Hi, we have another man on the list who has lost his right hand below the elbow. I'd like a 3D-printed prosthetic arm that we can repeat and re-size for each wearer: a motorised hand, with a powered turn at the wrist. Every arm is made to order for one person, about 40 a year. We're a filament-printing workshop with no moulding tools, and one technician builds each arm at a bench with hand tools.

He wants to hold a half-kilo bottle, 66 mm across, and turn his hand 90 degrees each way from thumb-up. Closing the hand, or turning it right over with the bottle in it, should take no more than 2.5 seconds. He also wants to pick up small things between the thumb and a finger or two, with the other fingers out of the way. With the arm hanging he must be able to carry a bag that pulls 110 N in his four fingers, and carrying it mustn't drain the battery. If the battery dies in mid-grip, his other hand must be able to get this one open without a tool. It has to run for four hours with about 120 grips, and charge from USB. He'll command it by radio, from his phone or a foot controller.

His forearm is 55 mm across at its narrow part and about 62 mm further up, with some 180 mm to hold on to. He sweats, and he has to put the arm on with one hand. From the end of the stump to the straight fingertips I want 230 mm at most, and no more than 80 mm across the palm, not counting the thumb. The whole arm should stay under 500 g with its battery. It's for dry use; he'll take it off to wash up.

**Design reasoning**

**What the bag and the bottle ask**

The bag is the hard load. Four fingers share 110 N, so each takes 27.5 N. With the joints bent by about 60°, the handle pulls 27 mm off the knuckle's pivot: 27.5 × 27 = 740 N mm. A tendon inside a finger this size has an arm of about 8 mm there, so it must hold some 90 N for as long as he carries the bag. At the wrist the same bag pulls 35 mm to the palm side of the axis: 110 × 0.035 = 3.9 N m of bending.

The bottle sets the wrist's torque. Its middle lies 53 mm off the axis: 0.5 × 9.81 × 0.053 = 0.26 N m. With the hand's own weight I count on 0.3 N m.

**Five drives inside a hand**

Finger motors on the forearm would send their tendons through a wrist that turns by 180°, so they go in the palm. One motor with a balance bar could close all four fingers, but then two can't pinch while the others stay open. I take four N20 gear motors, 12 mm wide, at a pitch of 14 mm: 54 mm across, inside 58 mm of palm. A fifth beside them for the thumb would bring the hand to 83 mm over the wrist housing, past the limit. So the thumb is set by hand. It swings through 90° about an axis along the forearm, and twelve disc springs hold it with about 0.3 N m, or 6 to 7 N at its tip. Swung across the palm, it takes the fingers' push nearly through that axis, so a pinch hardly turns it.

A drum on the motor would be the simple way to pull a tendon. On a 4 mm radius, though, the bag asks 90 × 0.004 = 0.36 N m of a gearbox that stalls at 0.056 N m. Instead each motor turns an M4 × 0.7 screw, and a brass nut draws the tendon. The thread's lead angle is 3.6°, so it locks itself and holds with the current off. With a fifth of the work left after the thread, 0.014 N m gives 2π × 0.014 × 0.2 / 0.0007 = 25 N; at the 0.8 A limit it is 46 N. At its free 1000 rpm the nut runs at 11.7 mm/s and covers its 24 mm in 2.1 s.

The tendon pulls the nut forward, so the screw's tip bears on a 3 mm steel ball in the front wall of the motor frame. The motor bracket has slotted holes: it is pushed forward until the screws touch their balls, then screwed down. The tendons then don't pull on the gearboxes.

**Fingers that wrap**

Rigid links would fix the ratio between the joints and suit one diameter. One tendon against three torsion springs lets each finger close round what it meets. The tendon's mean arms are 7.2, 6.2 and 3.8 mm from knuckle to end joint; the last is the smallest, so that the tip doesn't fold in a pinch. The springs' preloads follow the arms. The tendon, a 0.5 mm polyethylene braid, slides on steel pins only.

All four fingers are alike, which suits one technician and his spares. Each is 14 mm wide, with 25, 22.5 and 36.5 mm from joint to joint and tip. The load that sizes the lugs is a knock from the side. 20 N at a straight fingertip is 1680 N mm at the knuckle. Two lugs 6.6 mm apart take 255 N each, on 2.4 × 7 mm of net section: 15 MPa. The first two segments are therefore printed solid and on their side, so that the beads run round the eyes. Brass bushes run on 2 mm steel pins in the two joints that carry most, and a printed sleeve serves the end joint.

**Letting go without power**

A screw that can't be driven back also can't be pulled open. All four tendons therefore pass behind one greased 3 mm pin, with a red cord loop on the little finger's side. Drawn out, it gives each tendon 5.5 to 7.5 mm of slack, and the hook opens. I estimate a pull of 70 N with the full bag in the hand.

**Turning the wrist in little length**

A motor on the wrist's axis, driving directly, would take the place where the palm's tenon is bolted in, and would give only 0.1 N m at its rating. I lay the motor 19.2 mm off the axis, with its tail reaching into the palm. Its 12-tooth pinion walks round a wheel of 52: 0.1 × 52/12 × 0.92 = 0.4 N m rated, and 0.72 at the current limit. Free speed is 84 × 12/52 = 19.4 rpm, or 116°/s; with 0.3 N m on it about 100°/s. The wheel is held only by a disc spring of 254 N. It should slip near 0.8 N m, so that a twist puts no more than about 0.2 N m on the gearbox.

A 6805 ball bearing carries the bending. Its aluminium hub is bolted to the closing disc by four M3 bolts with washers, so the threads are in metal and the plastic is only squeezed. A peg on the cup meets the ends of a rim on the disc at 90° each way, which also keeps the cable from winding up.

**Holding on to the forearm**

A closed socket would need a cast for each wearer and would shut in his sweat. A U-shaped splint, open on one side, goes on sideways and closes with two hook-and-loop straps that one hand can pull. It is 2.5 mm thick, and 4 mm at both sides of its front edge. Inside it measures 55 mm at the narrow part and about 64 mm at the elbow end.

The hand hangs on the splint's front edge. M2 screws in printed plastic shouldn't carry 3.9 N m, so a lip of 2.4 × 1.3 mm runs along the whole edge and hooks into a groove in the wrist ring. The screws keep it seated and take the wrist's twist. The lip's flank falls back at both ends, so that its corners don't take the load alone.

**Making, wiring and building it**

At 40 a year, with each splint re-sized, the 21 kinds of plastic body are filament prints in PETG. Each is laid so that its main load runs along the layers where it can. Drive nuts, bushes, anchors and pinion are brass, and the wrist wheel is acetal; these, the aluminium hub and the headed steel knuckle pin must be ordered ready machined, as the bench has only hand tools.

The two-cell 450 mAh pack and the board sit in a box on the splint. Radio and bridges take 55 mA × 4 h = 220 mAh, and 120 grips at an estimated 1.3 mAh take 156. A ten-core ribbon, two cores to each motor, crosses the wrist in a slack loop, and a clamp keeps any snag from its plug. Motor current is the drives' only feedback: a rise ends each move.

Fingers, motor row and wrist drive are built as separate units. The wrist drive is laid in one half of the cup and the other half closed over it. The disc is bolted to the hub and the palm's tenon into the cup, then the tendons are threaded and clamped with the fingers straight. To change a finger, free its tendon through the slot in the back of the tip, take out one keeper screw and draw the long knuckle pin.

**Against the brief**

- Stump to fingertips, 230 mm: met, 212 mm from the ring's rear face.
- Across the palm, 80 mm: met, 69 mm over the housing and 72 mm with the ribbon.
- Mass, 500 g: 420 g estimated; to be weighed.
- Turn of 90° each way: met. Right over with the bottle in 2.5 s: met, about 1.8 s.
- Closing in 2.5 s: met, about 2.2 s against the springs.
- Bottle: the wrist's torque is met. I estimate 3 N a fingertip; at a friction of 0.7 the four rubber pads alone hold 4 × 3 × 0.7 = 8 N against the bottle's 5 N. To be tested.
- Small things: the fingers move separately, but index and thumb meeting pad on pad is to be tested.
- Bag, 110 N: holding takes no current, so that part is met. Strength is to be tested. I expect up to 22 N per mm on the splint's lip, with little in reserve. If it tears, the bag falls and the hand with it. The splint's wall behind the lip bends hardest. At 2.5 mm the pull would act 1.9 mm inside its middle: 6 × 22 × 1.9 / 2.5² + 22 / 2.5 = 49 MPa, against 15 in the lip. At both sides that wall is therefore 4 mm thick, outward; the pull acts 2.65 mm from its middle, and 6 × 22 × 2.65 / 4² + 22 / 4 = 27 MPa is left. On the back, under the ribbon's clamp, it stays 2.5 mm: the bag hangs off the splint's open side, so there the lip is pushed rather than pulled, by an estimated 10 N per mm, and 6 × 10 × 1.9 / 2.5² + 10 / 2.5 = 22 MPa. The screw holes right behind the lip, and creep under a lasting load, aren't in these sums; both must be worked out before release, and the wall thickened if they ask it.
- Opening without power: to be tested, above all the 70 N pull; if that is too hard for him, the pin needs a lever.
- Four hours: to be tested; 376 of 450 mAh on paper, with the wrist's turns on top. Their share, and what the pack gives before closing stops at 7.0 V, are still to be worked out; if it falls short, a larger pack must go in.
- USB charging and radio: missed as yet. The board has its sockets and main switch, but the circuit between them, with charger, radio module and the five motor bridges, has still to be designed and isn't in the model.
- Forearm size: met, 55 and 64 mm inside for his 55 and 62, and reaching 156 mm along his 180.
- Sweat, and putting it on with one hand: to be tested.

Some weak spots stay open. Loads on the thumb pull across the palm's layers, so its root is made thick; what it bears has yet to be calculated. The knuckle spring has almost no fatigue reserve in an empty fist: its life at 120 grips a day must be found, and its preload cut if that is too short. The wrist's clutch slips only a tenth above the motor's peak, so its torque must be measured and its spring matched. The fingers never let go by themselves in a fall; he has to open them or pull the cord. That I can't accept, and letting go in a fall is missed as yet: each tendon must itself part under overload, at a pull still to be worked out and tested, above the bag's 90 N with room for its swing and an uneven share, and below what would tear the splint or wrench his arm; a fall then costs new tendons. The model below doesn't have these tendons yet, and no wearer gets an arm until it does. Nothing is sealed, which dry use allows.

design.py (build123d, millimetres) builds the pieces and their assembly, and ends with product, the parts list, where each made piece names the folder of its shop programs. Its other words: bodies: what moves as one, the first standing still; joins: how the copies of a body hold; joints: a tree, each at 0 in the pose drawn; stops: copies that meet at the end of a range; couples: gears, screws, belts and cables; springs: their two ends; cables: drawn only; order: each copy with the way it comes from, and how far; show: about six seconds of the product at work; stands: false if it is held, hung or bolted down; mounted: what a wall, door or bench holds; yearly: how many are made in a year; spec: the ratings, loads, sizes and flows of such a product; drives: what moves each axis; tools: tool points with their payload. Part 1 of 4:

FILE: design.py
"""Printed below-elbow prosthesis: four tendon fingers, a thumb set by hand, a powered wrist and an open splint."""
import functools
import math

from build123d import *


# The arm's own frame: origin in the middle of the wrist ring's rear face, x toward the elbow,
# y toward the back of the hand, z toward the thumb. Angles about x count from y toward z.
AXIS_HEIGHT = 36.6
WRIST_POSE = -5  # from thumb-up
WRIST_TURN = 90  # each way
PLAY = 0.25  # between printed faces that move
FIT = 0.1  # a side, between printed faces that are pushed together
ROUGH = 0.3  # more room at a face that is printed on support
LEAD = 0.3  # lead-in chamfers

# Screws: diameter, head diameter, head height, key
M16, M2, M25, M3, M4 = (1.6, 3, 1.6, 1.5), (2, 3.8, 2, 1.5), (2.5, 4.5, 2.5, 2), (3, 5.5, 3, 2.5), (4, 7, 4, 3)
M3_BUTTON, M3_WASHER = (3, 5.7, 1.65, 2), (3.2, 7, 0.5)  # the washer's bore, diameter and thickness
M2_CLEAR, M2_HEAD_ROOM, M2_SUNK_D, M2_SUNK_H, PILOT_D, SET_SCREW_L = 2.3, 4.3, 4.5, 1.25, 1.6, 3
INSERT_D, INSERT_L, SHORT_INSERT_L, INSERT_HOLE, BOSS_D = 3, 4, 2.5, 5.5, 6.4  # M2 heat-set inserts

# N20 gear motor
MOTOR_W, MOTOR_H, MOTOR_GEARS, MOTOR_CAN, MOTOR_BOARD_T = 12, 10, 9, 15, 1
MOTOR_SHAFT, MOTOR_FLAT, MOTOR_SHAFT_L, SHAFT_PLAY = 3, 2.5, 10, 0.02
MOTOR_BOSS, MOTOR_BOSS_H, MOTOR_SCREW_AT = 4, 0.8, 4.5
MOTOR_SOCKET, MOTOR_SOCKET_Y, MOTOR_PLUG_Y, MOTOR_PLUG_PITCH = (4.5, 3.5), (-4.8, 1.2), (-3.2, 2.6), 1.5  # JST ZH, 2 ways
MOTOR_PLUG_AT = MOTOR_GEARS + MOTOR_CAN + MOTOR_BOARD_T + MOTOR_SOCKET[1] / 2  # behind the motor's face
MOTOR_WALL, MOTOR_SEAT = 3.3, 1.6  # the wall that carries it, and what is left of it under the screw heads

# Fingers, in a segment's own frame: origin on its rear pivot, x toward the tip, y toward its back
FINGERS = ("index", "middle", "ring", "little")
FINGER_PITCH, FINGER_W, FINGER_BACK, FINGER_PAD = 15, 14, 5.5, 9
BACK_BEVEL, PAD_BEVEL = 1.5, 3.5
FIRST_L, MIDDLE_L, TIP_L = 25, 22.5, 36.5
CURLS = (62, 60, 60, 60)
FINGER_BENDS = 90, 100, 90  # of knuckle, middle and end joint; the pads on the two sides of a joint meet when it is fully bent
KNUCKLE_SLOPE, WEB_R, WEB_SWEEP = 36, 9.5, 80  # webs close the notch between the pads
TIP_ROWS = ((-6, FINGER_BACK, FINGER_PAD, 7, BACK_BEVEL), (1, FINGER_BACK, FINGER_PAD, 7, BACK_BEVEL), (7, 6.5, 8.6, 7, 1.8),
            (30.5, 6.5, 7, 7, 2.6), (35, 4.2, 5.6, 6, 2), (TIP_L, 1.8, 3.4, 4.6, 1.2))  # x, back, pad, half width, bevel
TIP_SLOT, TIP_SLOT_W, TIP_SLOT_FLOOR = (6.5, 21), 4, -1
PIN_D, PIN_KNURL_D, PIN_KNURL_L, PIVOT_PLAY, TONGUE_W = 2, 2.08, 2.2, 0.1, 9
# Lugs of knuckle, middle and end joint, and the bush that is glued through each pair. 20 N sideways at a straight fingertip puts 15, 16 and 12 MPa on their eyes
LUG_RADII, BUSHES, BUSH_PLAY, BUSH_LEAD = (5, 3.9, 3.9), (3, 3, 3.8), 0.06, 0.2
TIP_PAD_X, TIP_PAD_R, TIP_PAD_END = 18, 4.5, 1.5  # a rubber strip lies along the tip and round its end
PAD_W, PAD_T, PAD_SUNK = 7, 1, 0.6
TUNNEL_W, TUNNEL_ROOF, TUNNEL_FLOOR, FLOOR_BLUNT, TIP_TUNNEL_L, TIP_FLOOR = 4.2, 4, -7, 1, 12, -5.5  # room for springs and tendon
TENDON_D, TENDON_HOLE = 0.5, 1.6
# The tendon slides on steel only, over a pin glued in each tongue. Its mean arms are 7.2, 6.2 and 3.8, so that the end joint doesn't fold in a pinch
GUIDES, GUIDE_L, GUIDE_BOSS_R, GUIDE_PLAY = ((7, -6.5), (6, -5.5), (3, -4.5)), 8, 2.5, 0.03
TAKE_UP = 0.3  # of tendon, for each degree that all three joints bend
# Springs of knuckle, middle and end joint: wire, radius, whole turns, degrees of preload. Their 10.1, 7.6 and 3.5 N mm follow the tendon's arms: the end joint
# starts at 1 N, the others at 1.7 and 1.9 N, and the index meets the thumb pad on pad near 59, 47 and 50 degrees. The straight finger's weight asks 6 N mm
COILS, SPRING_GAP, SPRING_LEG = ((0.6, 3.5, 5, 60), (0.6, 3.5, 5, 45), (0.5, 2.4, 6, 35)), 0.03, 8.5
SLEEVE_D, RAMP_FOOT, PIN_PROUD = 5.9, -0.5, 0.3  # a sleeve on the bush centres each of the two large coils
ANCHOR_X, ANCHOR_Y, ANCHOR_D, ANCHOR_L, ANVIL_D, KNOT_ROOM = 15.8, -5.3, 4, 7, 1.5, 2.6
ANCHOR_CROSS_D, ANCHOR_CROSS_AT, ANCHOR_DRILL_DEPTH, ANCHOR_THREAD_L, ANCHOR_PRESS = 1, 2.8, 5.6, 4.8, 0.03
FINGER_Z = [(1.5 - i) * FINGER_PITCH for i in range(4)]
LONG_PIN_STEP, SHORT_PIN_STEP = FIRST_L / 3, MIDDLE_L / 3  # from a pivot to the pin that a spring's leg bears on
LEG_STEPS = ((SHORT_PIN_STEP, LONG_PIN_STEP), (LONG_PIN_STEP, SHORT_PIN_STEP), (SHORT_PIN_STEP, LONG_PIN_STEP))  # behind and ahead of each joint
LEG_SLOPES = [[math.degrees(math.asin((r + (PIN_D + wire) / 2) / step)) for step in steps] for (wire, r, _, _), steps in zip(COILS, LEG_STEPS)]
SPRING_WRAPS = [360 * coil[2] + sum(slopes) + min(CURLS) for coil, slopes in zip(COILS, LEG_SLOPES)]  # all are drawn at the same bend

# Palm
PALM_REAR, PALM_FACE, PALM_HALF, PALM_WALL, PALM_SIDE, PALM_CROWN = -50, -21.5, 33, 2.4, 3, 2.5
PALM_ROWS = ((PALM_REAR, 11.3), (-60, 15), (-72, 17.8), (-85, 17.8), (-98, 15.3), (-112, 10.5), (-126, 5.2), (-142, -0.7))  # x, back at its edges
THUMB_EDGE_R, LITTLE_EDGE_R, BACK_EDGE_R = 1, 5, 2
KNUCKLE_X, KNUCKLE_Y, KNUCKLE_R, CHEEK_FRONT = -127.5, -8, 3.2, -129.1
KNUCKLE_PIN_L, KNUCKLE_PIN_Z, KNUCKLE_HEAD_D, KNUCKLE_HEAD_H, KEEPER_OFF = 61, -31.4, 4, 1, 2.4  # a screw's head keeps the pin in
PALM_FRONT, PALM_ROOM_FRONT, HOOD_FRONT = -118, -108, -138
GUARD = ((-115.5, -22), (-128.5, -11.3), (-135.5, -9), (-143, -2.5), (-138, 6))  # the side walls' front edge
SIDE_CAP = ((-108.5, -22), (-118, -14), (-129.5, -8.5), (-127, -1), (-92, 11), (-80, 11.5), (-66.5, -2.7), (-55.5, -15.5), (-52.8, -22))
SIDE_CAP_T, SIDE_CAP_R, SIDE_CAP_CORNER, BEAD_W, GROOVE_W, GROOVE_DEPTH = 1.2, 3, 2.5, 1.2, 0.6, 0.5
CAP_PEGS, CAP_PEG_D, CAP_PEG_L = ((-108, -8), (-88, 6), (-60, -16)), 2.7, 1.8
CAP_HOLES = (3.4, 3.4, 3)  # the close hole beside the thumb locates the cap, and its seat's rim clocks it; the far two leave room for the prints' scatter
COVER_FRONT, COVER_SPLIT, COVER_EDGE_Y, COVER_TAB_Z = -120.6, 4, 4.4, 27.2  # back cover
COVER_BOSS_X, COVER_HEAD_Y = -107.5, 9.7
SIDE_SCREW_X, SIDE_SCREW_Y, SIDE_SCREW_SINK = -56.5, -6.7, 1.6
TENON_END, TENON_Y, TENON_HALF, REAR_WALL = -33.2, (-17.9, -2), 12, 3
KEEL_X, KEELS = -62, ((-12, -8.5), (2, 5.5))  # the tenon runs on inside the palm, and two ribs tie it to the floor and the knuckles
PALM_INNER = PALM_HALF - PALM_SIDE

# Finger drives: each motor's shaft is an M4 screw, whose nut draws the tendon. Its lead of 3.6 degrees locks itself, and its tip bears on a ball
MOTOR_X, MOTOR_Y, DRIVE_PITCH = -79, 3.2, 14
DRIVE_Z, RIB_Z = [(1.5 - i) * DRIVE_PITCH for i in range(4)], (DRIVE_PITCH, -DRIVE_PITCH)
SCREW_PITCH, SCREW_L, SCREW_TIP_D, SCREW_TIP_L, SCREW_TIP_BORE = 0.7, 37.5, 3, 2.7, 3.1
NUT_AF, NUT_FLANGE_L, NUT_D, NUT_L, NUT_TRAVEL, NUT_EYE_D, NUT_EYE_AT = 8, 3, 5.6, 7, 24, 0.8, 3.3
BUFFER_D, BUFFER_BORE, BUFFER_T = 7, 4.4, 1
FRAME_FLOOR, FRAME_TOP, FRAME_NOSE, FRAME_SCREW_X, FRAME_SCREW_L, LANE_W = (-4.8, -2.2), 8, (-112, 4.8), -99.5, 16, NUT_AF + PLAY
BRACKET_T, BRACKET_FRONT, BRACKET_SCREW_X, BRACKET_GAP = 2.4, -94, -86.5, 0.2
ROD_D, ROD_L, ROD_PRESS, TENDON_SLOT_FLOOR = 3, 55, 0.03, -15.5  # the palm's walls keep the upper rod from leaving the frame
ROD_WRAP, GUIDE_WRAP = (ROD_D + TENDON_D) / 2, (PIN_D + TENDON_D) / 2
UPPER_ROD, LOWER_ROD = (-111.3, MOTOR_Y - NUT_EYE_AT - ROD_WRAP), (-114, -12)
# Emergency opening: the lower rod is a greased pin, drawn out by a cord that lies in a groove on the little finger's side. All four tendons then gain 5.5 to 7.5 mm
# and the hook lets go, with no power and no tool. It takes about 70 N while a 110 N load hangs in the fingers
RELEASE_PIN_L, RELEASE_POINT, RELEASE_EYE_D, RELEASE_EYE_AT, RELEASE_WELL_D, RELEASE_WELL = 61, 0.5, 1.3, 1.7, 9, 2.5
RELEASE_RING_T, RELEASE_RING_AT, RELEASE_GROOVE, RELEASE_MOUTH_D = 1, 4.1, (4.7, 1.3), 4.1  # an O-ring in a groove keeps the pin in
CORD_D, CORD_LOOP_R, CORD_ANGLE, CORD_GROOVE, CORD_NOTCH_D = 1.2, 11, 40, 1.5, 12
NUT_CLOSED = MOTOR_X - MOTOR_WALL  # the nut's rear face at either end of its travel
NUT_OPEN = NUT_CLOSED - NUT_TRAVEL
LANE_END, BALL_X = NUT_OPEN - NUT_L - BUFFER_T, MOTOR_X - SCREW_L - SCREW_TIP_D / 2

# Thumb: its root, then a slope toward the fingers
THUMB_X, THUMB_Y, THUMB_Z, THUMB_W, THUMB_T, THUMB_LEG = -74, -14.75, 19, 18, 13.5, 4.4
THUMB_FOOT, THUMB_KNEE, THUMB_SLOPE, THUMB_REACH, THUMB_TIP_W, THUMB_SWING = 9.5, 46, 29, 31.5, 12, 90
THUMB_WINDOW_END, THUMB_EDGE, THUMB_TIP_R, THUMB_NOTCH = 24.5, 1, 5, 6
THUMB_LUG_R, THUMB_LUG_ROOT, THUMB_BORE, THUMB_SCREW_L, THUMB_SEAT_D = 4.3, 23.3, 3.1, 25, 8
THUMB_WALL, THUMB_WALL_REAR, THUMB_WALL_TOP, THUMB_RIB = 5, -60.2, 9, (-90, -87)  # the side wall that carries the lug, and a rib from it to the floor
THUMB_KEY_D = 3.4  # a key's way to the thumb's screw, from the limb's side through disc, cup and plate
THUMB_PAD_R, THUMB_PAD_L, THUMB_PAD_WRAP = 5.5, 10, 135
DISC_SPRINGS, DISC_SPRING_D, DISC_SPRING_BORE, DISC_SPRING_T, DISC_SPRING_H = 12, 8, 3.2, 0.5, 0.61  # 0.7 high when free: 220 N, over 1.1 mm of travel
THUMB_LUG_HALF = THUMB_W / 2 - THUMB_LEG

# Wrist cup: x, toward the palm, toward the back, half height, fullness of either side
CUP_REAR, CUP_FRONT, CUP_WALL, CUP_SEAM, CUP_LAP = -13, -49.9, 2.2, 2.5, 27.4
CUP_ROWS = ((CUP_REAR, 29.4, 29.2, 29.3, 0.55, 0.55), (-22.5, 28.7, 25.7, 29.8, 0.62, 0.61), (-24.5, 27.2, 25, 29.9, 0.66, 0.62), (CUP_FRONT, 26.8, 15.5, 31.3, 0.87, 0.75))
CUP_EARS = (((-8, 2.5), 34, -32, (0.5, 2.5), 29.6), ((-21.5, -11), 34.5, -44.5, (-21, -16), 28))  # ramps up to the palm: width and height in front, then x, width and height behind
CUP_BOLT_X, CUP_BOLT_Z, CUP_BOLT_L, CUP_BOLT_HEAD_Y, CUP_NUT_Y, CUP_NUT_AF = -37.5, 8.5, 35, 11.2, -20.4, 5
POST_FRONT, POST_Z = -44, (4, 12)
CUP_SCREW_X, CUP_SCREW_Z, CUP_SCREW_HEAD_Y = -16.4, 23, 4
RIBBON_GAP, RIBBON_GAP_Z = 3.4, 10
TIE_Z, TIE_W, TIE_T, TIE_HEAD, TIE_LUG_T, TIE_LUG_Y = 21, 2.5, 1, (3.6, 5, 4.7), 2, (3, 5.5)  # a cable tie holds the ribbon on a lug
# Wrist drive and bearing (6805)
BEARING_BORE, BEARING_D, BEARING_W, BEARING_X, INNER_RING_D = 25, 37, 7, -11, 28.8
CUP_LIP_X, CUP_LIP_D, CUP_LIP_BORE, HUB_SHOULDER_D = -8.6, 42, 34, 28
HUB_PRESS, CLAMP_GAP = 0.01, 0.2  # the inner ring is pressed on, the outer one clamped
HUB_FLANGE_D, HUB_FLANGE_T, HUB_NOSE_D, HUB_END = 27.4, 3.6, 10, -32
HUB_PILOT_D, HUB_PILOT_L, HUB_PEG_D, HUB_PEG_L, HUB_PEG_R, HUB_FOOT_D = 10, 4.5, 4, 3.5, 8.8, 33.5
# Four M3 bolts from the limb's side, at 0.25 N m, clamp the disc on the hub's face: the thread is in metal and the plastic only squeezed, by 14 MPa under the washers.
# 110 N at 35 mm off the axis lifts 3.5 of the 5 MPa on that face; with no preload left, the worst bolt would take 150 N
HUB_BOLTS, HUB_BOLT_R, HUB_BOLT_L, HUB_BOLT_CLEAR, HUB_BOLT_WELL = (45, 135, 225, 315), 8.5, 10, 3.4, (7.4, 2.3)
HUB_THREAD_L, HUB_TAP_DRILL, HUB_DRILL_DEPTH = 6.5, 2.5, 8
MODULE, WHEEL_TEETH, PINION_TEETH, SHIFT, BACKLASH = 0.6, 52, 12, 0.3, 0.1
GEAR_W, WHEEL_BOSS_D, WHEEL_BOSS_L, WHEEL_WEB, WHEEL_RECESS_D = 5, 27, 2.6, 4.2, 20.5
# Slip clutch: a DIN 2093 C 20 spring, 1.15 high when free, presses the wheel on the hub's flange with 254 N. It slips at about 0.8 N m, 0.2 N m at the gearbox
CLUTCH_D, CLUTCH_BORE, CLUTCH_T, CLUTCH_H, CLUTCH_WASHER_BORE, CLUTCH_WASHER_T = 20, 10.2, 0.5, 0.66, 14, 0.5
CLIP_T, CLIP_GROOVE_D, CLIP_GROOVE_W, CLIP_B, CLIP_LUG, CLIP_LUG_W, CLIP_GAP, CLIP_HOLE = 1, 9.6, 1.1, 1.8, 3.3, 3, 2.4, 1.5  # DIN 471, 10 x 1
JOURNAL_D, JOURNAL_L, JOURNAL_PLAY, PINION_GAP = 6, 3, 0.05, 0.2
BRIDGE_SPAN, BRIDGE_LEG_D, BRIDGE_EYE_D, BRIDGE_SCREW_L = 18, 5.2, 10, 8
GEAR_ROOM_X, GEAR_ROOM_D, PINION_ANGLE = -20, 44.4, 245
WRIST_MOTOR_X, PLATE_Y, PLATE_HALF, PLATE_R, PLATE_RIB = -32.7, (-20, 14), 26, 13, 1.6
STOP_PEG_D, STOP_PEG_R, STOP_PEG_ANGLE = 5, 24.2, 146
GEAR_CENTRES = MODULE * (WHEEL_TEETH + PINION_TEETH) / 2
WHEEL_X, WHEEL_L = BEARING_X - BEARING_W - HUB_FLANGE_T, WHEEL_BOSS_L + GEAR_W
CLIP_X = WHEEL_X - WHEEL_WEB - CLUTCH_WASHER_T - CLUTCH_H
BRIDGE_X = WRIST_MOTOR_X + MOTOR_WALL + GEAR_W + 2 * PINION_GAP

# Ring and closing disc
RING_D, RING_BORE, RING_W, RING_EDGE, DISC_X, DISC_D, DISC_WEB, DISC_RIM_L, DISC_RIM_BORE = 61, 53, 12.5, 0.8, -4.7, 54.2, 3.3, 7.8, 44
LINER_D, LINER_T, LINER_FLAT = 52.6, 0.5, 24.1
DISC_SCREW_X, DISC_SCREWS = -9.6, (26, 0, -26, -52, -78, -104)
DISC_TABS, DISC_TAB_W, DISC_TAB_R, DISC_TURN = (101, 157, 213), 9, 28.5, 23  # a bayonet holds the side that has no screws
SPLINT_SCREW_X, SPLINT_SCREWS, SPLINT_BOLT, SPARE_HOLES, SPLINT_SPOT, NUT_SPOT = -2.6, (70, -74), -93, (105, -112), 0.1, 0.8
# A lip along the splint's whole front edge hooks into a groove of the ring and carries the hand; the screws keep it seated
LIP_W, LIP_H, LIP_GROOVE = 2.4, 1.3, (-105, 85)
LIP_CROWN_L, LIP_CROWN_R = 15, (180, 320)  # its flank falls back toward the upper and the lower end, so that their corners don't take the load alone

# Splint: x, half height, back, corner radius
SPLINT_T, SPLINT_FRONT, SPLINT_LEG_R, SPLINT_LEG_END = 2.5, -6.8, 180, -27
NECK_R = RING_D / 2 + SPLINT_T
# The pull on the lip bends the wall behind it, which is 4 mm thick at both sides and runs out behind the ring. Above HOOP_TOP it stays thin, for the ribbon's clamp
HOOP_R, HOOP_ROOT, HOOP_X, HOOP_TOP = RING_D / 2 + 4, 31.6, (5, 12), 29
SPLINT_ROWS = ((0.5, NECK_R, NECK_R, NECK_R - 0.2), (7, 32.6, 32.5, 30.5), (14, 31.7, 31.3, 26), (21, 30.9, 30.5, 22), (30, 30.4, 30.3, 19.7), (44, 30.2, 30.3, 19.2),
               (60, 30.2, 30.3, 19), (76, 30.4, 30.3, 19.2), (95, 31.1, 30.3, 20), (115, 32.2, 30.3, 21.5), (138, 33.4, 30.3, 22), (157, 34.4, 30.3, 22))
SPLINT_PLAN = ((SPLINT_FRONT, -4.8, 2), (3, -4.3, 10), (24.5, -0.3, 1), (26, -4.3, 1.5), (57, -6.3, 6), (60.5, -19.3, 5), (125, -23.3, 50), (156, -24.6, 7),
               (155, -6, 12), (120, 19.5, 5), (120, 40, 0), (SPLINT_FRONT, 40, 0))  # x, y, corner radius
UPPER_NECK_Y = 3
STRAP_W, STRAP_T, TAB_W, TAB_T, STRAP_SLOT_W, STRAP_LIFT = 23, 1.5, 20.5, 1, 2.2, 0.55
STRAPS = ((76, -15.3), (138, -18.5))  # x, y of the slots
BAR_PAD_L, BAR_PAD_T, LOWER_SLOT_IN = 32, 1.8, 2  # the bar that a strap doubles round is wider and thicker
LOOP_L, LOOP_SPAN, LOOP_BAR = 29.5, 11.5, 3
REAR_TAB_X, REAR_TAB = 134, ((-28.5, 33), (-28.5, 41), (-5, 42.5), (35, 41))  # the rear strap's loose end

# Side box
BOX_X, BOX_Y, BOX_HALF, BOX_WALL, BOX_EDGE = (4, 106), (30, 50), 18, 1.8, 0.8
ROOF_Y, ROOF_HALF = 54.5, 12.5  # the far face rises between two bevels, for the battery
BOX_HOLES, BOX_HOLE_Y = (16.5, 52.5, 88.5), 33.5
BOX_SCREWS = ((BOX_HOLES[2], 1), (BOX_HOLES[2], -1), (62, -1))  # x, side
BASE_FRONT, BASE_T, BASE_SCREWS, BASE_LUG_Z = 18, 2, (28, 92), 10.5
BOARD_X, BOARD_Y, BOARD_T, BOARD_HALF, BOARD_TONGUE = (6.5, 103.5, 107.8), 34.7, 1.2, 15, 5.5
BOARD_SCREWS = ((21.5, -12.3), (61, 11.5), (99, 10.5), (99, -10.5))  # x, z
HEADER_X, HEADER_L, HEADER_W, HEADER_PIN_X, HEADER_PITCH = 4.5, 8.9, 20.4, 17.8, 2.54  # DIN 41651 box header, 2 x 5
PLUG_X, PLUG_L, PLUG_W, PLUG_T = -2, 13, 17.3, 6
USB_X, USB_L, USB_W, USB_T = 108.5, 5.5, 7.5, 2.6  # USB Micro-B
SWITCH_X, SWITCH_Z, SWITCH_PINS, SWITCH_LEGS, SWITCH_TRAVEL = 49.5, -12.5, (-2, 0, 2), (-4.1, 4.1), 2
BUTTON_AT, BUTTON_H, BUTTON_HOLE, LAMP_AT, LAMP_WINDOW_Z, LAMP_WINDOW_D, LAMP_SKIN = (47.1, -4.6), 18, 7.2, (48.5, 11.5), 8.5, 6, 0.6  # x, z
PACK_PLUG_AT, PACK_PINS, PACK_PITCH, PACK_SOCKET, PACK_PLUG_H = (54, -3.1), 5, 2, (4.5, 6, 11.9), 8  # JST PH
PACK_X, PACK_L, PACK_W, PACK_T = 80.5, 45, 24, 13  # two high-rate cells of 450 mAh, with 1.2 of air under their guard to swell into
PACK_BOARD_T, PACK_BOARD_W = 3.5, 10  # its protection board lies along one side, under the wrap
TAPE_L, TAPE_W, TAPE_T, TAPE_R = PACK_L - 2, PACK_W - 2, 0.5, 1
GUARD_L, GUARD_W, GUARD_T = PACK_L + 2, PACK_W + 2 * PACK_BOARD_T, 0.5
RIBBON_D, RIBBON_PITCH, RIBBON_CORES = 1.2, 1.27, 10
RIBBON_HALF = RIBBON_PITCH * (RIBBON_CORES - 1) / 2
RIBBON_IN, RIBBON_NEAR, TIE_Y = CUP_FRONT + RIBBON_GAP / 2, CUP_SEAM + 0.9, -0.6
# A clamp on the splint's neck squeezes the ribbon and stands in the plug's way out; its screws go on into the ring
RIBBON_BED_Y, RIBBON_BED_W, RIBBON_SQUEEZE = 33.2, 13, 0.15
CLAMP_PROFILE, CLAMP_REAR = ((29, 13.5), (32, 13.5), (39.5, 3)), 0.4  # y, half height
CLAMP_SCREWS, CLAMP_SCREW_L, CLAMP_HEAD_D, CLAMP_HEAD_R = (17, -17), 8, 3.8, 35
RIBBON_Y = RIBBON_BED_Y + (RIBBON_D - RIBBON_SQUEEZE) / 2
BOARD_TOP = BOARD_Y + BOARD_T
HEADER_Y = BOARD_TOP + HEADER_L / 2

ON_END = (Align.CENTER, Align.CENTER, Align.MIN)
X, Y, Z = Vector(1, 0, 0), Vector(0, 1, 0), Vector(0, 0, 1)


def polar(radius, degrees):
    return radius * math.cos(math.radians(degrees)), radius * math.sin(math.radians(degrees))


def radial(degrees):
    return Vector(0, *polar(1, degrees))


def facing(point, way):
    """The place at a point whose z points a given way."""
    return Plane(point, z_dir=way).location


def slab(x, y, z, mode=Mode.ADD):
    """A block between two x, two y and two z."""
    with Locations((sum(x) / 2, sum(y) / 2, sum(z) / 2)):
        Box(abs(x[1] - x[0]), abs(y[1] - y[0]), abs(z[1] - z[0]), mode=mode)


def peg(start, way, d, length, mode=Mode.ADD):
    with Locations(facing(start, way)):
        Cylinder(d / 2, length, align=ON_END, mode=mode)


def bore(start, way, d, depth):
    peg(start, way, d, depth, Mode.SUBTRACT)


def drilled(start, way, d, depth):
    """A blind hole that ends in the drill's point."""
    bore(start, way, d, depth)
    with Locations(facing(start + way * depth, way)):
        Cone(d / 2, 0, 0.3 * d, align=ON_END, mode=Mode.SUBTRACT)


def sink(start, way, d, depth):
    """A 90 degree countersink, d across at its mouth."""
    with Locations(facing(start, way)):
        Cone(d / 2, d / 2 - depth, depth, align=ON_END, mode=Mode.SUBTRACT)


def outline(corners, radius=0):
    """A flat face through corners (u, v) or (u, v, radius)."""
    with BuildSketch() as sketch:
        Polygon(*[c[:2] for c in corners], align=None)
        for c in corners:
            if r := c[2] if len(c) > 2 else radius:
                fillet(sketch.vertices().sort_by_distance((*c[:2], 0))[0], r)
    return sketch.sketch


def prism(face, z, mode=Mode.ADD, plane=Plane.XY):
    """A flat face drawn out between two levels over a plane."""
    extrude(plane.offset(z[0]) * face, amount=z[1] - z[0], dir=plane.z_dir, mode=mode)


def turned(corners, axis=Axis.X, mode=Mode.ADD):
    """A body of revolution from corners (x, radius) about X, or (radius, z) about Z."""
    revolve((Plane.XY if axis == Axis.X else Plane.XZ) * outline(corners), axis, mode=mode)


def both(size):
    return -size / 2, size / 2


# ---------------------------------------------------------------- fingers

def finger_section(x, back, pad, half, bevel):
    corners = [(back, half - bevel), (back - bevel, half), (-pad + PAD_BEVEL * pad / FINGER_PAD, half), (-pad, half - PAD_BEVEL * half / 8)]
    return Plane.YZ.offset(x) * outline(corners + [(y, -z) for y, z in reversed(corners)])


def sector(x, radius, first, last):
    """A slice of a disc round a pivot at x; angles count from the pad's side toward the tip."""
    with BuildSketch() as sketch:
        with Locations((x, 0)):
            Circle(radius)
        Polygon((x, 0), *[(x + u, v) for u, v in (polar(2 * radius, first - 90), polar(2 * radius, last - 90))], align=None, mode=Mode.INTERSECT)
    return sketch.sketch


def ramp(pivot, joint):
    """Leads a spring's rear leg under its pin, and so winds it up, as the joint is pushed together.."""
    wire, radius, _, _ = COILS[joint]
    slope = math.radians(LEG_SLOPES[joint][0])
    rear = pivot - LEG_STEPS[joint][0] - PIN_D
    on_slope = lambda y: (pivot - (radius + wire / 2 + PIN_PROUD - y * math.cos(slope)) / math.sin(slope), y)
    return outline([on_slope(TUNNEL_ROOF), (rear, TUNNEL_ROOF), (rear, RAMP_FOOT), on_slope(RAMP_FOOT)])


def tunnel(front, floor=TUNNEL_FLOOR):
    return outline([(-8, floor), (front, floor), (front, TUNNEL_ROOF), (-8, TUNNEL_ROOF)])


def cut_tongue(joint):
    """Shapes a segment's rear end: a lug on each side of the spring, a shoulder on the back, and a slope on the pad's side."""
    bend, guide = FINGER_BENDS[joint], GUIDES[joint]
    slope, cheek_r = (bend / 2, FINGER_BACK) if joint else (KNUCKLE_SLOPE, KNUCKLE_R)
    with BuildSketch() as behind:
        Polygon((0, 0), (0, 12), (-12, 12), (-12, -20), (20 * math.tan(math.radians(slope)), -20), align=None)
        Circle(LUG_RADII[joint], mode=Mode.SUBTRACT)
    with BuildSketch() as web:
        with Locations(guide):
            Circle(GUIDE_BOSS_R)
        if joint:
            add(sector(0, WEB_R, bend - WEB_SWEEP, slope + 5))
    with BuildPart() as waste:
        prism(behind.sketch, both(FINGER_W + 2))
        for side in (1, -1):
            prism(web.sketch, (side * TUNNEL_W / 2, side * TONGUE_W / 2), Mode.SUBTRACT)
    add(waste.part, mode=Mode.SUBTRACT)
    with BuildSketch() as cheek:
        Circle(cheek_r + PLAY)
        Polygon((-8, -12), (cheek_r * 0.6, -12), (cheek_r * 0.6, 12), (-8, 12), align=None)
    for side in (1, -1):
        prism(cheek.sketch, (side * TONGUE_W / 2, side * FINGER_W), Mode.SUBTRACT)
    bore((0, 0, -TONGUE_W / 2), Z, BUSHES[joint], TONGUE_W)
    slab((-8, guide[0] + GUIDE_BOSS_R), (-12, 0), both(TUNNEL_W), Mode.SUBTRACT)  # the floor stays clear of the tendon
    bore((*guide, FINGER_W / 2), -Z, PIN_D + GUIDE_PLAY, (FINGER_W + TONGUE_W) / 2)  # from the little finger's side


def cut_fork(length, joint):
    """Shapes a segment's front end: two round cheeks, and a lip that stops the next segment when straight."""
    ahead = outline([(length, 0), (length, 12), (length + 12, 12), (length + 12, -20), (length - 20 * math.tan(math.radians(FINGER_BENDS[joint] / 2)), -20)])
    with BuildSketch() as beyond_cheeks:
        add(ahead)
        with Locations((length, 0)):
            Circle(FINGER_BACK - 0.05, mode=Mode.SUBTRACT)
    prism(beyond_cheeks.sketch, both(FINGER_W + 2), Mode.SUBTRACT)
    with BuildSketch() as between_cheeks:
        add(ahead)
        with Locations((length, 0)):
            Circle(LUG_RADII[joint] + PLAY)
    cheeks = (-TONGUE_W / 2 - PLAY, TONGUE_W / 2 + PLAY + ROUGH)
    prism(between_cheeks.sketch, cheeks, Mode.SUBTRACT)
    reach = max(WEB_R, math.hypot(*GUIDES[joint]) + GUIDE_BOSS_R)
    for side, cheek in zip((-1, 1), cheeks):  # pockets for the next segment's webs
        prism(sector(length, reach + PLAY, -WEB_SWEEP - 22, 0), (side * (TUNNEL_W / 2 - PLAY), cheek), Mode.SUBTRACT)


def segment(length, joint):
    with BuildPart() as part:
        extrude(finger_section(-8, FINGER_BACK, FINGER_PAD, FINGER_W / 2, BACK_BEVEL), amount=length + 16, dir=X)
        cut_tongue(joint)
        cut_fork(length, joint + 1)
        prism(tunnel(length) - ramp(length, joint + 1), both(TUNNEL_W), Mode.SUBTRACT)
        floor_end = length + TUNNEL_FLOOR * math.tan(math.radians(FINGER_BENDS[joint + 1] / 2))
        slab((floor_end - FLOOR_BLUNT, length), (-12, TUNNEL_FLOOR), both(TUNNEL_W), Mode.SUBTRACT)  # blunts the floor's front edge
        for k in (1, 2, 3):  # two spring pins and the next pivot
            bore((k * length / 3, 0, -FINGER_W), Z, PIN_D, 2 * FINGER_W)
            sink((k * length / 3, 0, -FINGER_W / 2), Z, PIN_D + 2 * LEAD, LEAD)
    return part.part


def make_first_segment():
    with BuildPart() as part:
        add(segment(FIRST_L, 0))
        for side in (1, -1):  # passes under the knuckle's cheeks
            slab((-8, KNUCKLE_R + PLAY), (-12, 0), (side * TONGUE_W / 2, side * FINGER_W), Mode.SUBTRACT)
    return part.part


def make_middle_segment():
    return segment(MIDDLE_L, 1)


def pad_section(length, radius, wrap, end=0, thickness=PAD_T):
    """A strip that runs along +x and curls up round the origin."""
    with BuildSketch() as section:
        add(sector(0, radius + thickness, 0, wrap / 2))
        add(sector(0, radius + thickness, wrap / 2, wrap))
        Circle(radius, mode=Mode.SUBTRACT)
        with Locations((0, -radius)):
            Rectangle(length, thickness, align=(Align.MAX, Align.MAX))
        if end:
            with Locations(Rot(0, 0, wrap) * Pos(0, -radius)):
                Rectangle(end, thickness, align=(Align.MIN, Align.MAX))
    return section.sketch


def tip_pad_seat():
    """Its place in the fingertip; its flat length, radius, wrap and end."""
    (x0, _, pad0, _, _), (x1, _, pad1, _, _) = TIP_ROWS[2:4]
    slope = math.atan2(pad0 - pad1, x1 - x0)
    x = TIP_L - PAD_SUNK - TIP_PAD_R
    y = (x - x0) * math.tan(slope) - pad0 + (PAD_SUNK + TIP_PAD_R) / math.cos(slope)
    return Pos(x, y) * Rot(0, 0, math.degrees(slope)), (x - TIP_PAD_X, TIP_PAD_R, 90 - math.degrees(slope), TIP_PAD_END)


def make_fingertip_pad():
    with BuildPart() as part:
        prism(pad_section(*tip_pad_seat()[1]), both(PAD_W))
    return part.part


def make_fingertip():
    seat, pad = tip_pad_seat()
    with BuildPart() as part:
        loft([finger_section(*row) for row in TIP_ROWS], ruled=True)
        cut_tongue(2)
        prism(tunnel(TIP_TUNNEL_L, TIP_FLOOR), both(TUNNEL_W), Mode.SUBTRACT)
        with BuildSketch(Plane.XZ.offset(-TIP_SLOT_FLOOR)):  # reaches the anchor's screw
            with Locations((sum(TIP_SLOT) / 2, 0)):
                SlotOverall(TIP_SLOT[1] - TIP_SLOT[0], TIP_SLOT_W + 2 * FIT)
        extrude(amount=-10, mode=Mode.SUBTRACT)
        peg((LONG_PIN_STEP, 0, -TONGUE_W / 2), Z, PIN_D, TONGUE_W)  # the spring's leg bears on this bar
        bore((ANCHOR_X, ANCHOR_Y, 0), Y, ANCHOR_D - ANCHOR_PRESS, ANCHOR_L)
        bore((TIP_TUNNEL_L - 1, ANCHOR_Y + ANCHOR_CROSS_AT, 0), X, TENDON_HOLE, ANCHOR_X - TIP_TUNNEL_L + 1)
        sink((TIP_TUNNEL_L, ANCHOR_Y + ANCHOR_CROSS_AT, 0), X, TENDON_HOLE + 2 * LEAD, LEAD)
        slab((ANCHOR_X, ANCHOR_X + ANCHOR_D / 2 + KNOT_ROOM), (ANCHOR_Y + ANCHOR_CROSS_AT - KNOT_ROOM / 2, 0), both(KNOT_ROOM), Mode.SUBTRACT)  # the tendon's end is knotted here
        prism(seat * pad_section(*pad, thickness=2 * PAD_T), both(PAD_W + 2 * FIT), Mode.SUBTRACT)  # the pad's bed
    return part.part


def spring_path(joint):
    """Points along the wire: a leg, the coils, a leg."""
    (wire, radius, _, _), wrap = COILS[joint], SPRING_WRAPS[joint]
    height, steps = (wire + SPRING_GAP) * wrap / 360, round(wrap / 20)
    coil = [Vector(*polar(radius, 90 - wrap * k / steps), height * (k / steps - 0.5)) for k in range(steps + 1)]
    way_out = Vector(*polar(1, -wrap))
    stations = [SPRING_LEG * k / 7 for k in range(1, 8)]
    return [coil[0] - X * s for s in reversed(stations)] + coil + [coil[-1] + way_out * s for s in stations]


def torsion_spring(joint):
    with BuildPart() as part:
        with BuildLine() as wire:
            Spline(*spring_path(joint))
        with BuildSketch(Plane(wire.line @ 0, z_dir=wire.line % 0)):
            Circle(COILS[joint][0] / 2)
        sweep()
    return part.part


def make_knuckle_spring():
    return torsion_spring(0)


def make_return_spring():
    return torsion_spring(1)


def make_end_spring():
    return torsion_spring(2)


def make_joint_bush():
    """Brass, for knuckle and middle joint. Its chamfered end leads into the lugs, and the pin enters at the countersunk one."""
    with BuildPart() as part:
        Cylinder((BUSHES[0] - BUSH_PLAY) / 2, TONGUE_W)
        chamfer(part.edges().sort_by(Axis.Z)[-1], BUSH_LEAD)
        Hole((PIN_D + PIVOT_PLAY) / 2)
        sink((0, 0, -TONGUE_W / 2), Z, PIN_D + PIVOT_PLAY + 2 * BUSH_LEAD, BUSH_LEAD)
    return part.part


def make_spring_sleeve():
    with BuildPart() as part:
        Cylinder(SLEEVE_D / 2, TUNNEL_W - 4 * FIT)
        chamfer(part.edges().filter_by(GeomType.CIRCLE), LEAD)
        Hole(BUSHES[0] / 2 + FIT)
    return part.part


def make_end_sleeve():
    """The end joint's bush, which also centres its small coil."""
    with BuildPart() as part:
        Cylinder((BUSHES[2] - BUSH_PLAY) / 2, TONGUE_W)
        chamfer(part.edges().sort_by(Axis.Z)[-1], LEAD)
        Hole((PIN_D + PIVOT_PLAY) / 2)
        for side in (1, -1):
            sink((0, 0, side * TONGUE_W / 2), -side * Z, PIN_D + PIVOT_PLAY + 2 * LEAD, LEAD)
    return part.part


def make_tendon_anchor():
    """Knurled outside. Its set screw pinches the tendon on a ball in the bottom of the hole."""
    with BuildPart() as part:
        Cylinder(ANCHOR_D / 2, ANCHOR_L, align=ON_END)
        chamfer(part.edges().filter_by(GeomType.CIRCLE), LEAD)
        bore((0, 0, ANCHOR_L), -Z, M2[0], ANCHOR_THREAD_L)
        floor = ANCHOR_L - ANCHOR_DRILL_DEPTH
        turned([(0, floor - 0.5), (0.8, floor), (0.8, ANCHOR_L), (0, ANCHOR_L)], Axis.Z, Mode.SUBTRACT)  # tap drill
        bore((-ANCHOR_D, 0, ANCHOR_CROSS_AT), X, ANCHOR_CROSS_D, 2 * ANCHOR_D)
    return part.part


# ---------------------------------------------------------------- palm and thumb

def palm_section(x, back, wall=0, side=0):
    half, face, back = PALM_HALF - side, PALM_FACE + wall, back - wall
    with BuildSketch() as section:
        with BuildLine():
            Polyline((back, half), (face, half), (face, -half), (back, -half))
            ThreePointArc((back, -half), (back + PALM_CROWN * (half / PALM_HALF) ** 2, 0), (back, half))
        make_face()
        for corner, r in (((face, half), THUMB_EDGE_R), ((face, -half), LITTLE_EDGE_R), ((back, half), BACK_EDGE_R), ((back, -half), BACK_EDGE_R)):
            fillet(section.vertices().sort_by_distance((*corner, 0))[0], max(r - wall, 0.5))
    return Plane.YZ.offset(x) * section.sketch


@functools.cache
def palm_skin():
    with BuildPart() as part:
        loft([palm_section(*row) for row in PALM_ROWS])
        prism(outline([(GUARD[0][0], -30, 0), (*GUARD[0], 0), (*GUARD[1], 3), (*GUARD[2], 6), (*GUARD[3], 3), (*GUARD[4], 0), (-150, 6, 0), (-150, -30, 0)]), both(70), Mode.SUBTRACT)
    return part.part


@functools.cache
def palm_room():
    with BuildPart() as part:
        loft([palm_section(x + (x == PALM_REAR), back, PALM_WALL, PALM_SIDE) for x, back in PALM_ROWS[:-1]])
        slab((COVER_FRONT - PLAY, -150), (-30, 30), both(70), Mode.SUBTRACT)
        slab((PALM_ROOM_FRONT, -150), (-30, FRAME_FLOOR[0]), both(70), Mode.SUBTRACT)  # the block that the motor frame stands on
    return part.part


def side_cap_outline(grown=0):
    with BuildSketch() as sketch:
        add(outline([(SIDE_CAP[0][0], -26, 0), *[(*c, SIDE_CAP_R * (3 if 3 < k < 8 else 0.7)) for k, c in enumerate(SIDE_CAP[:-1])], (*SIDE_CAP[-1], 0), (SIDE_CAP[-1][0], -26, 0)]))
        if grown:
            offset(amount=grown)
    return sketch.sketch


def cut_thumb_slots(z):
    """Where the thumb's two legs come up through the side wall."""
    for side in (1, -1):
        slab((THUMB_X + side * THUMB_LUG_HALF, THUMB_X + side * (THUMB_W / 2 + PLAY)), (-25, THUMB_Y + THUMB_T / 2 + PLAY), z, Mode.SUBTRACT)


def on_cord_loop(degrees, radius=CORD_LOOP_R):
    """A place on the release cord's circle, counted from the pin."""
    return Vector(*LOWER_ROD) + Vector(*polar(CORD_LOOP_R, CORD_ANGLE)) - Vector(*polar(radius, CORD_ANGLE + degrees))

def make_palm():
    floor = PALM_FACE + PALM_WALL
    with BuildPart() as part:
        add(palm_skin())
        add(palm_room(), mode=Mode.SUBTRACT)
        slab((COVER_FRONT - PLAY, PALM_REAR + 1), (COVER_SPLIT, 30), both(2 * PALM_INNER - 0.2), Mode.SUBTRACT)  # opening for the back cover

        # knuckles: five cheeks under a hood that stops the fingers when straight
        hood = KNUCKLE_Y + FINGER_BACK
        with BuildSketch(mode=Mode.PRIVATE) as open_front:
            Polygon((PALM_FRONT, -30), (PALM_FRONT, KNUCKLE_Y - KNUCKLE_R), (KNUCKLE_X, KNUCKLE_Y - KNUCKLE_R + 0.05), (CHEEK_FRONT, KNUCKLE_Y), (CHEEK_FRONT, hood),
                    (HOOD_FRONT, hood), (HOOD_FRONT, 20), (-150, 20), (-150, -30), align=None)
            with Locations((KNUCKLE_X, KNUCKLE_Y)):
                Circle(KNUCKLE_R, mode=Mode.SUBTRACT)
        prism(open_front.sketch, both(2 * PALM_INNER), Mode.SUBTRACT)
        with BuildSketch(mode=Mode.PRIVATE) as tongue_room:
            Polygon((PALM_FRONT, -25), (PALM_FRONT, KNUCKLE_Y - LUG_RADII[0] - PLAY), (KNUCKLE_X, KNUCKLE_Y), (KNUCKLE_X, hood), (HOOD_FRONT, hood), (HOOD_FRONT, -25), align=None)
            with Locations((KNUCKLE_X, KNUCKLE_Y)):
                Circle(LUG_RADII[0] + PLAY)
        way_in = outline([(0, TUNNEL_ROOF), (0, TENDON_SLOT_FLOOR - KNUCKLE_Y), (KNUCKLE_X - UPPER_ROD[0], TENDON_SLOT_FLOOR - KNUCKLE_Y), (KNUCKLE_X - UPPER_ROD[0], TUNNEL_ROOF)]) - ramp(0, 0)
        for z in FINGER_Z:
            prism(tongue_room.sketch, (z - TONGUE_W / 2 - PLAY, z + TONGUE_W / 2 + PLAY), Mode.SUBTRACT)
            prism(way_in, both(TUNNEL_W), Mode.SUBTRACT, Plane((KNUCKLE_X, KNUCKLE_Y, z), x_dir=-X, z_dir=-Z))  # for spring and tendon
            peg((KNUCKLE_X + SHORT_PIN_STEP, KNUCKLE_Y, z - TUNNEL_W), Z, PIN_D, 2 * TUNNEL_W)  # bar for the spring's leg

        # the release pin's bore, its O-ring's groove, and the cord's groove with a notch for a fingertip
        for d, depth in ((ROD_D + 2 * FIT, RELEASE_PIN_L), (RELEASE_MOUTH_D, RELEASE_RING_AT), (RELEASE_WELL_D, RELEASE_WELL)):
            bore((*LOWER_ROD, -PALM_HALF), Z, d, depth)
        bore((*LOWER_ROD, RELEASE_RING_AT - RELEASE_GROOVE[1] / 2 - PALM_HALF), Z, *RELEASE_GROOVE)
        with BuildSketch(Plane.XY.offset(-PALM_HALF)):
            with Locations(on_cord_loop(0, 0)):
                Circle(CORD_LOOP_R + CORD_D / 2)
                Circle(CORD_LOOP_R - CORD_D / 2, mode=Mode.SUBTRACT)
            with Locations(on_cord_loop(140)):
                Circle(CORD_NOTCH_D / 2)
        extrude(amount=CORD_GROOVE, mode=Mode.SUBTRACT)

        # the knuckle pin goes in and out on the little finger's side, and takes one finger after the other
        bore((KNUCKLE_X, KNUCKLE_Y, KNUCKLE_PIN_Z), Z, PIN_D + 3 * FIT, KNUCKLE_PIN_L + 0.5)
        bore((KNUCKLE_X, KNUCKLE_Y, KNUCKLE_PIN_Z + KNUCKLE_HEAD_H), -Z, KNUCKLE_HEAD_D + 3 * FIT, 5)
        sink((KNUCKLE_X, KNUCKLE_Y, KNUCKLE_PIN_Z + KNUCKLE_HEAD_H), Z, PIN_D + 3 * LEAD, LEAD)
        bore((KNUCKLE_X + KEEPER_OFF, KNUCKLE_Y + KEEPER_OFF, KNUCKLE_PIN_Z), -Z, M2_HEAD_ROOM, 5)
        bore((KNUCKLE_X + KEEPER_OFF, KNUCKLE_Y + KEEPER_OFF, KNUCKLE_PIN_Z), Z, PILOT_D, 6)

        # the wall behind the thumb is thicker, and a rib ahead of the recess ties it to the floor
        slab((PALM_ROOM_FRONT - 1, THUMB_WALL_REAR), (floor - 1, THUMB_WALL_TOP), (PALM_HALF - THUMB_WALL, PALM_INNER + 1))
        slab(THUMB_RIB, (floor - 1, FRAME_FLOOR[0]), (KEELS[1][0], PALM_INNER))

        # thumb recess, with the lug that the thumb straddles
        slab((THUMB_X - THUMB_W / 2 - PLAY, THUMB_X + THUMB_W / 2 + PLAY), (-25, floor + 1), (THUMB_NOTCH, PALM_INNER - 1), Mode.SUBTRACT)
        lug_back = THUMB_Y + THUMB_LUG_R
        prism(outline([(PALM_FACE, THUMB_Z - THUMB_LUG_R, 0), (lug_back, THUMB_Z - THUMB_LUG_R, THUMB_LUG_R - 0.1), (lug_back, THUMB_LUG_ROOT, 0), (-3, THUMB_LUG_ROOT, 0),
                       (-1.5, PALM_INNER + 1, 0), (floor, PALM_INNER + 1, 0), (floor, PALM_INNER - 1, 0), (PALM_FACE, PALM_INNER - 1, 0)]),
              (THUMB_X - THUMB_LUG_HALF + PLAY, THUMB_X + THUMB_LUG_HALF), plane=Plane.YZ)
        cut_thumb_slots((THUMB_Z, 40))
        slab((THUMB_X - THUMB_LUG_HALF, THUMB_X - THUMB_LUG_HALF + PLAY), (-25, lug_back + 3), (THUMB_NOTCH + 1, 40), Mode.SUBTRACT)
        bore((THUMB_X - THUMB_W / 2, THUMB_Y, THUMB_Z), X, THUMB_BORE + FIT, THUMB_W)
        with BuildSketch(Plane((THUMB_X - THUMB_LUG_HALF, THUMB_Y, THUMB_Z), x_dir=Y, z_dir=X)):  # lock nut's trap
            RegularPolygon(2.75 + FIT, 6, major_radius=False)
        extrude(amount=4.4, mode=Mode.SUBTRACT)

        # seat of the side cap, and the bead round it
        prism(side_cap_outline(0.2), (PALM_HALF - SIDE_CAP_T, 40), Mode.SUBTRACT)
        prism(side_cap_outline(0.2 + BEAD_W + GROOVE_W) - side_cap_outline(0.2 + BEAD_W), (PALM_HALF - GROOVE_DEPTH, 40), Mode.SUBTRACT)
        slab((SIDE_CAP[0][0], SIDE_CAP[-1][0]), (-25, PALM_FACE + GROOVE_DEPTH), (PALM_INNER - 0.4, PALM_INNER - 0.4 + GROOVE_W), Mode.SUBTRACT)
        for (x, y), d in zip(CAP_PEGS, CAP_HOLES):
            bore((x, y, PALM_INNER - 0.5), Z, d, 5)

        # rear wall and tenon
        prism(outline([(floor - 1, -PALM_INNER - 1, 3), (TENON_Y[1], -PALM_INNER - 1, 0), (TENON_Y[1], PALM_INNER + 1, 0), (floor - 1, PALM_INNER + 1, 0)]),
              (PALM_REAR - REAR_WALL, PALM_REAR), plane=Plane.YZ)
        slab((PALM_REAR - 1, TENON_END), TENON_Y, both(2 * TENON_HALF))
        chamfer(part.faces().sort_by(Axis.X)[-1].edges(), 2 * LEAD)
        slab((KEEL_X, PALM_REAR), (floor - 1, TENON_Y[1] - PLAY), both(2 * TENON_HALF))
        for z in KEELS:
            slab((PALM_ROOM_FRONT - 1, KEEL_X), (floor - 1, FRAME_FLOOR[0]), z)
        for z in (CUP_BOLT_Z, -CUP_BOLT_Z):
            bore((CUP_BOLT_X, -25, z), Y, M25[0] + 0.2, 30)
        bore(X * TENON_END + bridge_legs()[1], -X, M2_HEAD_ROOM + 2 * PLAY, 2)  # clears a screw of the pinion's bridge
        my, mz = polar(GEAR_CENTRES, PINION_ANGLE)
        slab((PALM_REAR - REAR_WALL - 1, PALM_REAR + 1), (my - MOTOR_W / 2 - 0.5, 0), (mz - MOTOR_H / 2 - 3, -TENON_HALF), Mode.SUBTRACT)  # the wrist motor's tail and its leads
        bore((PALM_REAR - REAR_WALL - 1, THUMB_Y, THUMB_Z), X, DISC_SPRING_D + 0.4, REAR_WALL + 2)  # way in for the thumb's screw and springs

        # bosses for the motor frame
        for z in RIB_Z:
            slab((PALM_ROOM_FRONT - 1, FRAME_SCREW_X), (floor - 1, FRAME_FLOOR[0]), (z - 2, z + 2))
            peg((FRAME_SCREW_X, floor - 1, z), Y, BOSS_D, FRAME_FLOOR[0] - floor + 1)
            bore((FRAME_SCREW_X, FRAME_FLOOR[0], z), -Y, INSERT_D, INSERT_HOLE)
        for side in (1, -1):
            bore((SIDE_SCREW_X, SIDE_SCREW_Y, side * 35), -side * Z, M2_CLEAR, 6)
            bore((SIDE_SCREW_X, SIDE_SCREW_Y, side * (PALM_HALF - SIDE_SCREW_SINK)), side * Z, M2_HEAD_ROOM, 4)
    return part.part


def make_back_cover():
    half = PALM_INNER - 0.1 - FIT
    with BuildPart() as part:
        add(palm_skin())
        slab((COVER_FRONT, PALM_REAR + 1), (COVER_EDGE_Y, 30), both(2 * half), Mode.INTERSECT)
        add(palm_room(), mode=Mode.SUBTRACT)
        for z in RIB_Z:
            peg((COVER_BOSS_X, FRAME_TOP, z), Y, BOSS_D, 4.6)
            bore((COVER_BOSS_X, FRAME_TOP, z), Y, M2_CLEAR, 10)
            bore((COVER_BOSS_X, COVER_HEAD_Y, z), Y, M2_HEAD_ROOM, 10)
        for side in (1, -1):
            slab((SIDE_SCREW_X - BOSS_D / 2, SIDE_SCREW_X + BOSS_D / 2), (SIDE_SCREW_Y, 12), (side * (half - 2), side * half))
            peg((SIDE_SCREW_X, SIDE_SCREW_Y, side * COVER_TAB_Z), side * Z, BOSS_D - 0.2, PALM_INNER - 0.02 - COVER_TAB_Z)
            bore((SIDE_SCREW_X, SIDE_SCREW_Y, side * PALM_INNER), -side * Z, INSERT_D, 7)
    return part.part


def make_side_cap():
    under = PALM_HALF - SIDE_CAP_T
    with BuildPart() as part:
        prism(side_cap_outline(), (under, PALM_HALF))
        slab((-140, -40), (-30, PALM_FACE), (25, 40), Mode.SUBTRACT)
        fillet(part.edges().filter_by(Axis.Z).group_by(Axis.Y)[0], SIDE_CAP_CORNER)
        cut_thumb_slots((25, 40))
        slab((THUMB_X - THUMB_LUG_HALF, THUMB_X - THUMB_LUG_HALF + PLAY), (-25, THUMB_Y + THUMB_T / 2 + PLAY), (25, 40), Mode.SUBTRACT)
        for x, y in CAP_PEGS:
            peg((x, y, under), -Z, CAP_PEG_D, CAP_PEG_L)
    return part.part


def thumb_pad_seat():
    """Its x runs along the thumb's slope, and its origin is the middle of the round tip."""
    u, v = polar(1, 180 - THUMB_SLOPE)
    reach = THUMB_REACH - THUMB_TIP_W / 2
    return Plane((u * reach, 0, THUMB_KNEE - THUMB_Z + v * reach), x_dir=(u, 0, v), z_dir=Y)


def make_thumb_pad():
    with BuildPart() as part:
        prism(pad_section(THUMB_PAD_L, THUMB_PAD_R, THUMB_PAD_WRAP), both(PAD_W))
    return part.part


def make_thumb():
    """Its origin lies on the pivot."""
    foot, knee = THUMB_FOOT - THUMB_Z, THUMB_KNEE - THUMB_Z
    along, across = Vector(*polar(1, 180 - THUMB_SLOPE)), Vector(*polar(1, 90 - THUMB_SLOPE))

    def frame(half_root, bottom, reach, half_tip, rise, radii):
        tip = Vector(0, knee) + along * reach
        return outline([(-half_root, bottom, radii[0]), (half_root, bottom, radii[0]), (half_root - rise / 5, knee + rise, radii[1]), (*tuple(tip + across * half_tip)[:2], radii[2]),
                        (*tuple(tip - across * half_tip)[:2], radii[2]), (-half_root + rise / 5, knee - rise / 4, radii[3])])

    with BuildPart() as part:
        prism(frame(THUMB_W / 2, foot, THUMB_REACH, THUMB_TIP_W / 2, 8.5, (1.2, 4, 5.7, 6)), both(THUMB_T), plane=Plane.XZ)
        chamfer([e for face in part.faces().filter_by(Plane.XZ) for e in face.edges()], THUMB_EDGE)
        with BuildSketch() as corners:  # the tip is round in both views
            with Locations((THUMB_REACH, 0)):
                Rectangle(2 * THUMB_TIP_R + 1, THUMB_T + 4)
            RectangleRounded(2 * THUMB_REACH + 0.4, THUMB_T + 0.4, THUMB_TIP_R + 0.5, mode=Mode.SUBTRACT)
        prism(corners.sketch, both(2 * THUMB_W), Mode.SUBTRACT, Plane((0, 0, knee), x_dir=(along.X, 0, along.Y), z_dir=(across.X, 0, across.Y)))
        with BuildSketch() as window:
            add(frame(THUMB_LUG_HALF, PALM_HALF - THUMB_Z + 1, THUMB_WINDOW_END, 2.2, 4.5, (0, 3, 2, 4)))
            Polygon((-THUMB_LUG_HALF, -THUMB_LUG_R), (THUMB_LUG_HALF, -THUMB_LUG_R), (THUMB_LUG_HALF, PALM_HALF - THUMB_Z + 1), (-THUMB_LUG_HALF, PALM_HALF - THUMB_Z + 1), align=None)
        prism(window.sketch, both(THUMB_T + 2), Mode.SUBTRACT, Plane.XZ)
        slab(both(2 * THUMB_LUG_HALF), (THUMB_LUG_ROOT - THUMB_Z - 2 * PLAY, THUMB_T), (foot, 0), Mode.SUBTRACT)  # the foot's bar clears the lug's root
        peg((THUMB_LUG_HALF, 0, 0), X, THUMB_SEAT_D, THUMB_LEG)  # a square seat on the tapered leg for the springs' washer
        bore((-THUMB_W, 0, 0), X, THUMB_BORE, 2 * THUMB_W)
        prism(pad_section(THUMB_PAD_L, THUMB_PAD_R, THUMB_PAD_WRAP, thickness=2 * PAD_T), both(PAD_W + 2 * FIT), Mode.SUBTRACT, thumb_pad_seat())  # the pad's bed
    return part.part


def make_knuckle_pin():  # along z from its head
    with BuildPart() as part:
        Cylinder(PIN_D / 2, KNUCKLE_PIN_L, align=ON_END)
        chamfer(part.edges().sort_by(Axis.Z)[-1], LEAD)
        Cylinder(KNUCKLE_HEAD_D / 2, KNUCKLE_HEAD_H, align=ON_END)
    return part.part


# ---------------------------------------------------------------- finger drives

def cut_motor_seat(face, way, across):
    """Holes for the front of an N20."""
    bore(face, way, MOTOR_BOSS + 0.2, MOTOR_WALL)
    for side in (1, -1):
        screw = face + across * (side * MOTOR_SCREW_AT)
        bore(screw, way, M16[0] + 0.2, MOTOR_WALL)
        bore(screw + way * MOTOR_SEAT, way, M16[1] + 0.3, MOTOR_WALL)


def make_motor_frame():
    """A lane for each nut, whose flats slide between the ribs. The front wall carries the screws' tips and their thrust."""
    rear, (bottom, floor) = NUT_CLOSED - BRACKET_GAP, FRAME_FLOOR
    with BuildPart() as part:
        prism(outline([(rear, FRAME_TOP), (FRAME_NOSE[0], FRAME_TOP), (COVER_FRONT, FRAME_NOSE[1]), (COVER_FRONT, bottom), (rear - 2, bottom), (rear, bottom + 2)]), both(ROD_L))
        for z in DRIVE_Z:
            lane = (z - LANE_W / 2, z + LANE_W / 2)
            slab((rear, LANE_END), (floor, FRAME_TOP), lane, Mode.SUBTRACT)
            slab((UPPER_ROD[0] + ROD_D, LANE_END), (bottom, floor), lane, Mode.SUBTRACT)  # the tendon's way down
            bore((LANE_END, MOTOR_Y, z), -X, SCREW_TIP_BORE, LANE_END - BALL_X)
            sink((LANE_END, MOTOR_Y, z), -X, SCREW_TIP_BORE + 2 * LEAD, LEAD)
            with Locations((BALL_X, MOTOR_Y, z)):
                Sphere(SCREW_TIP_D / 2, mode=Mode.SUBTRACT)
        bore((*UPPER_ROD, -ROD_L / 2), Z, ROD_D - ROD_PRESS, ROD_L)
        sink((*UPPER_ROD, ROD_L / 2), -Z, ROD_D + 2 * LEAD, LEAD)
        for z in RIB_Z:
            bore((FRAME_SCREW_X, FRAME_TOP, z), -Y, M2_CLEAR, FRAME_TOP - bottom)
            bore((COVER_BOSS_X, FRAME_TOP, z), -Y, INSERT_D, INSERT_HOLE)
        for z in (0, *RIB_Z):
            bore((BRACKET_SCREW_X, FRAME_TOP, z), -Y, INSERT_D, INSERT_HOLE)
    return part.part
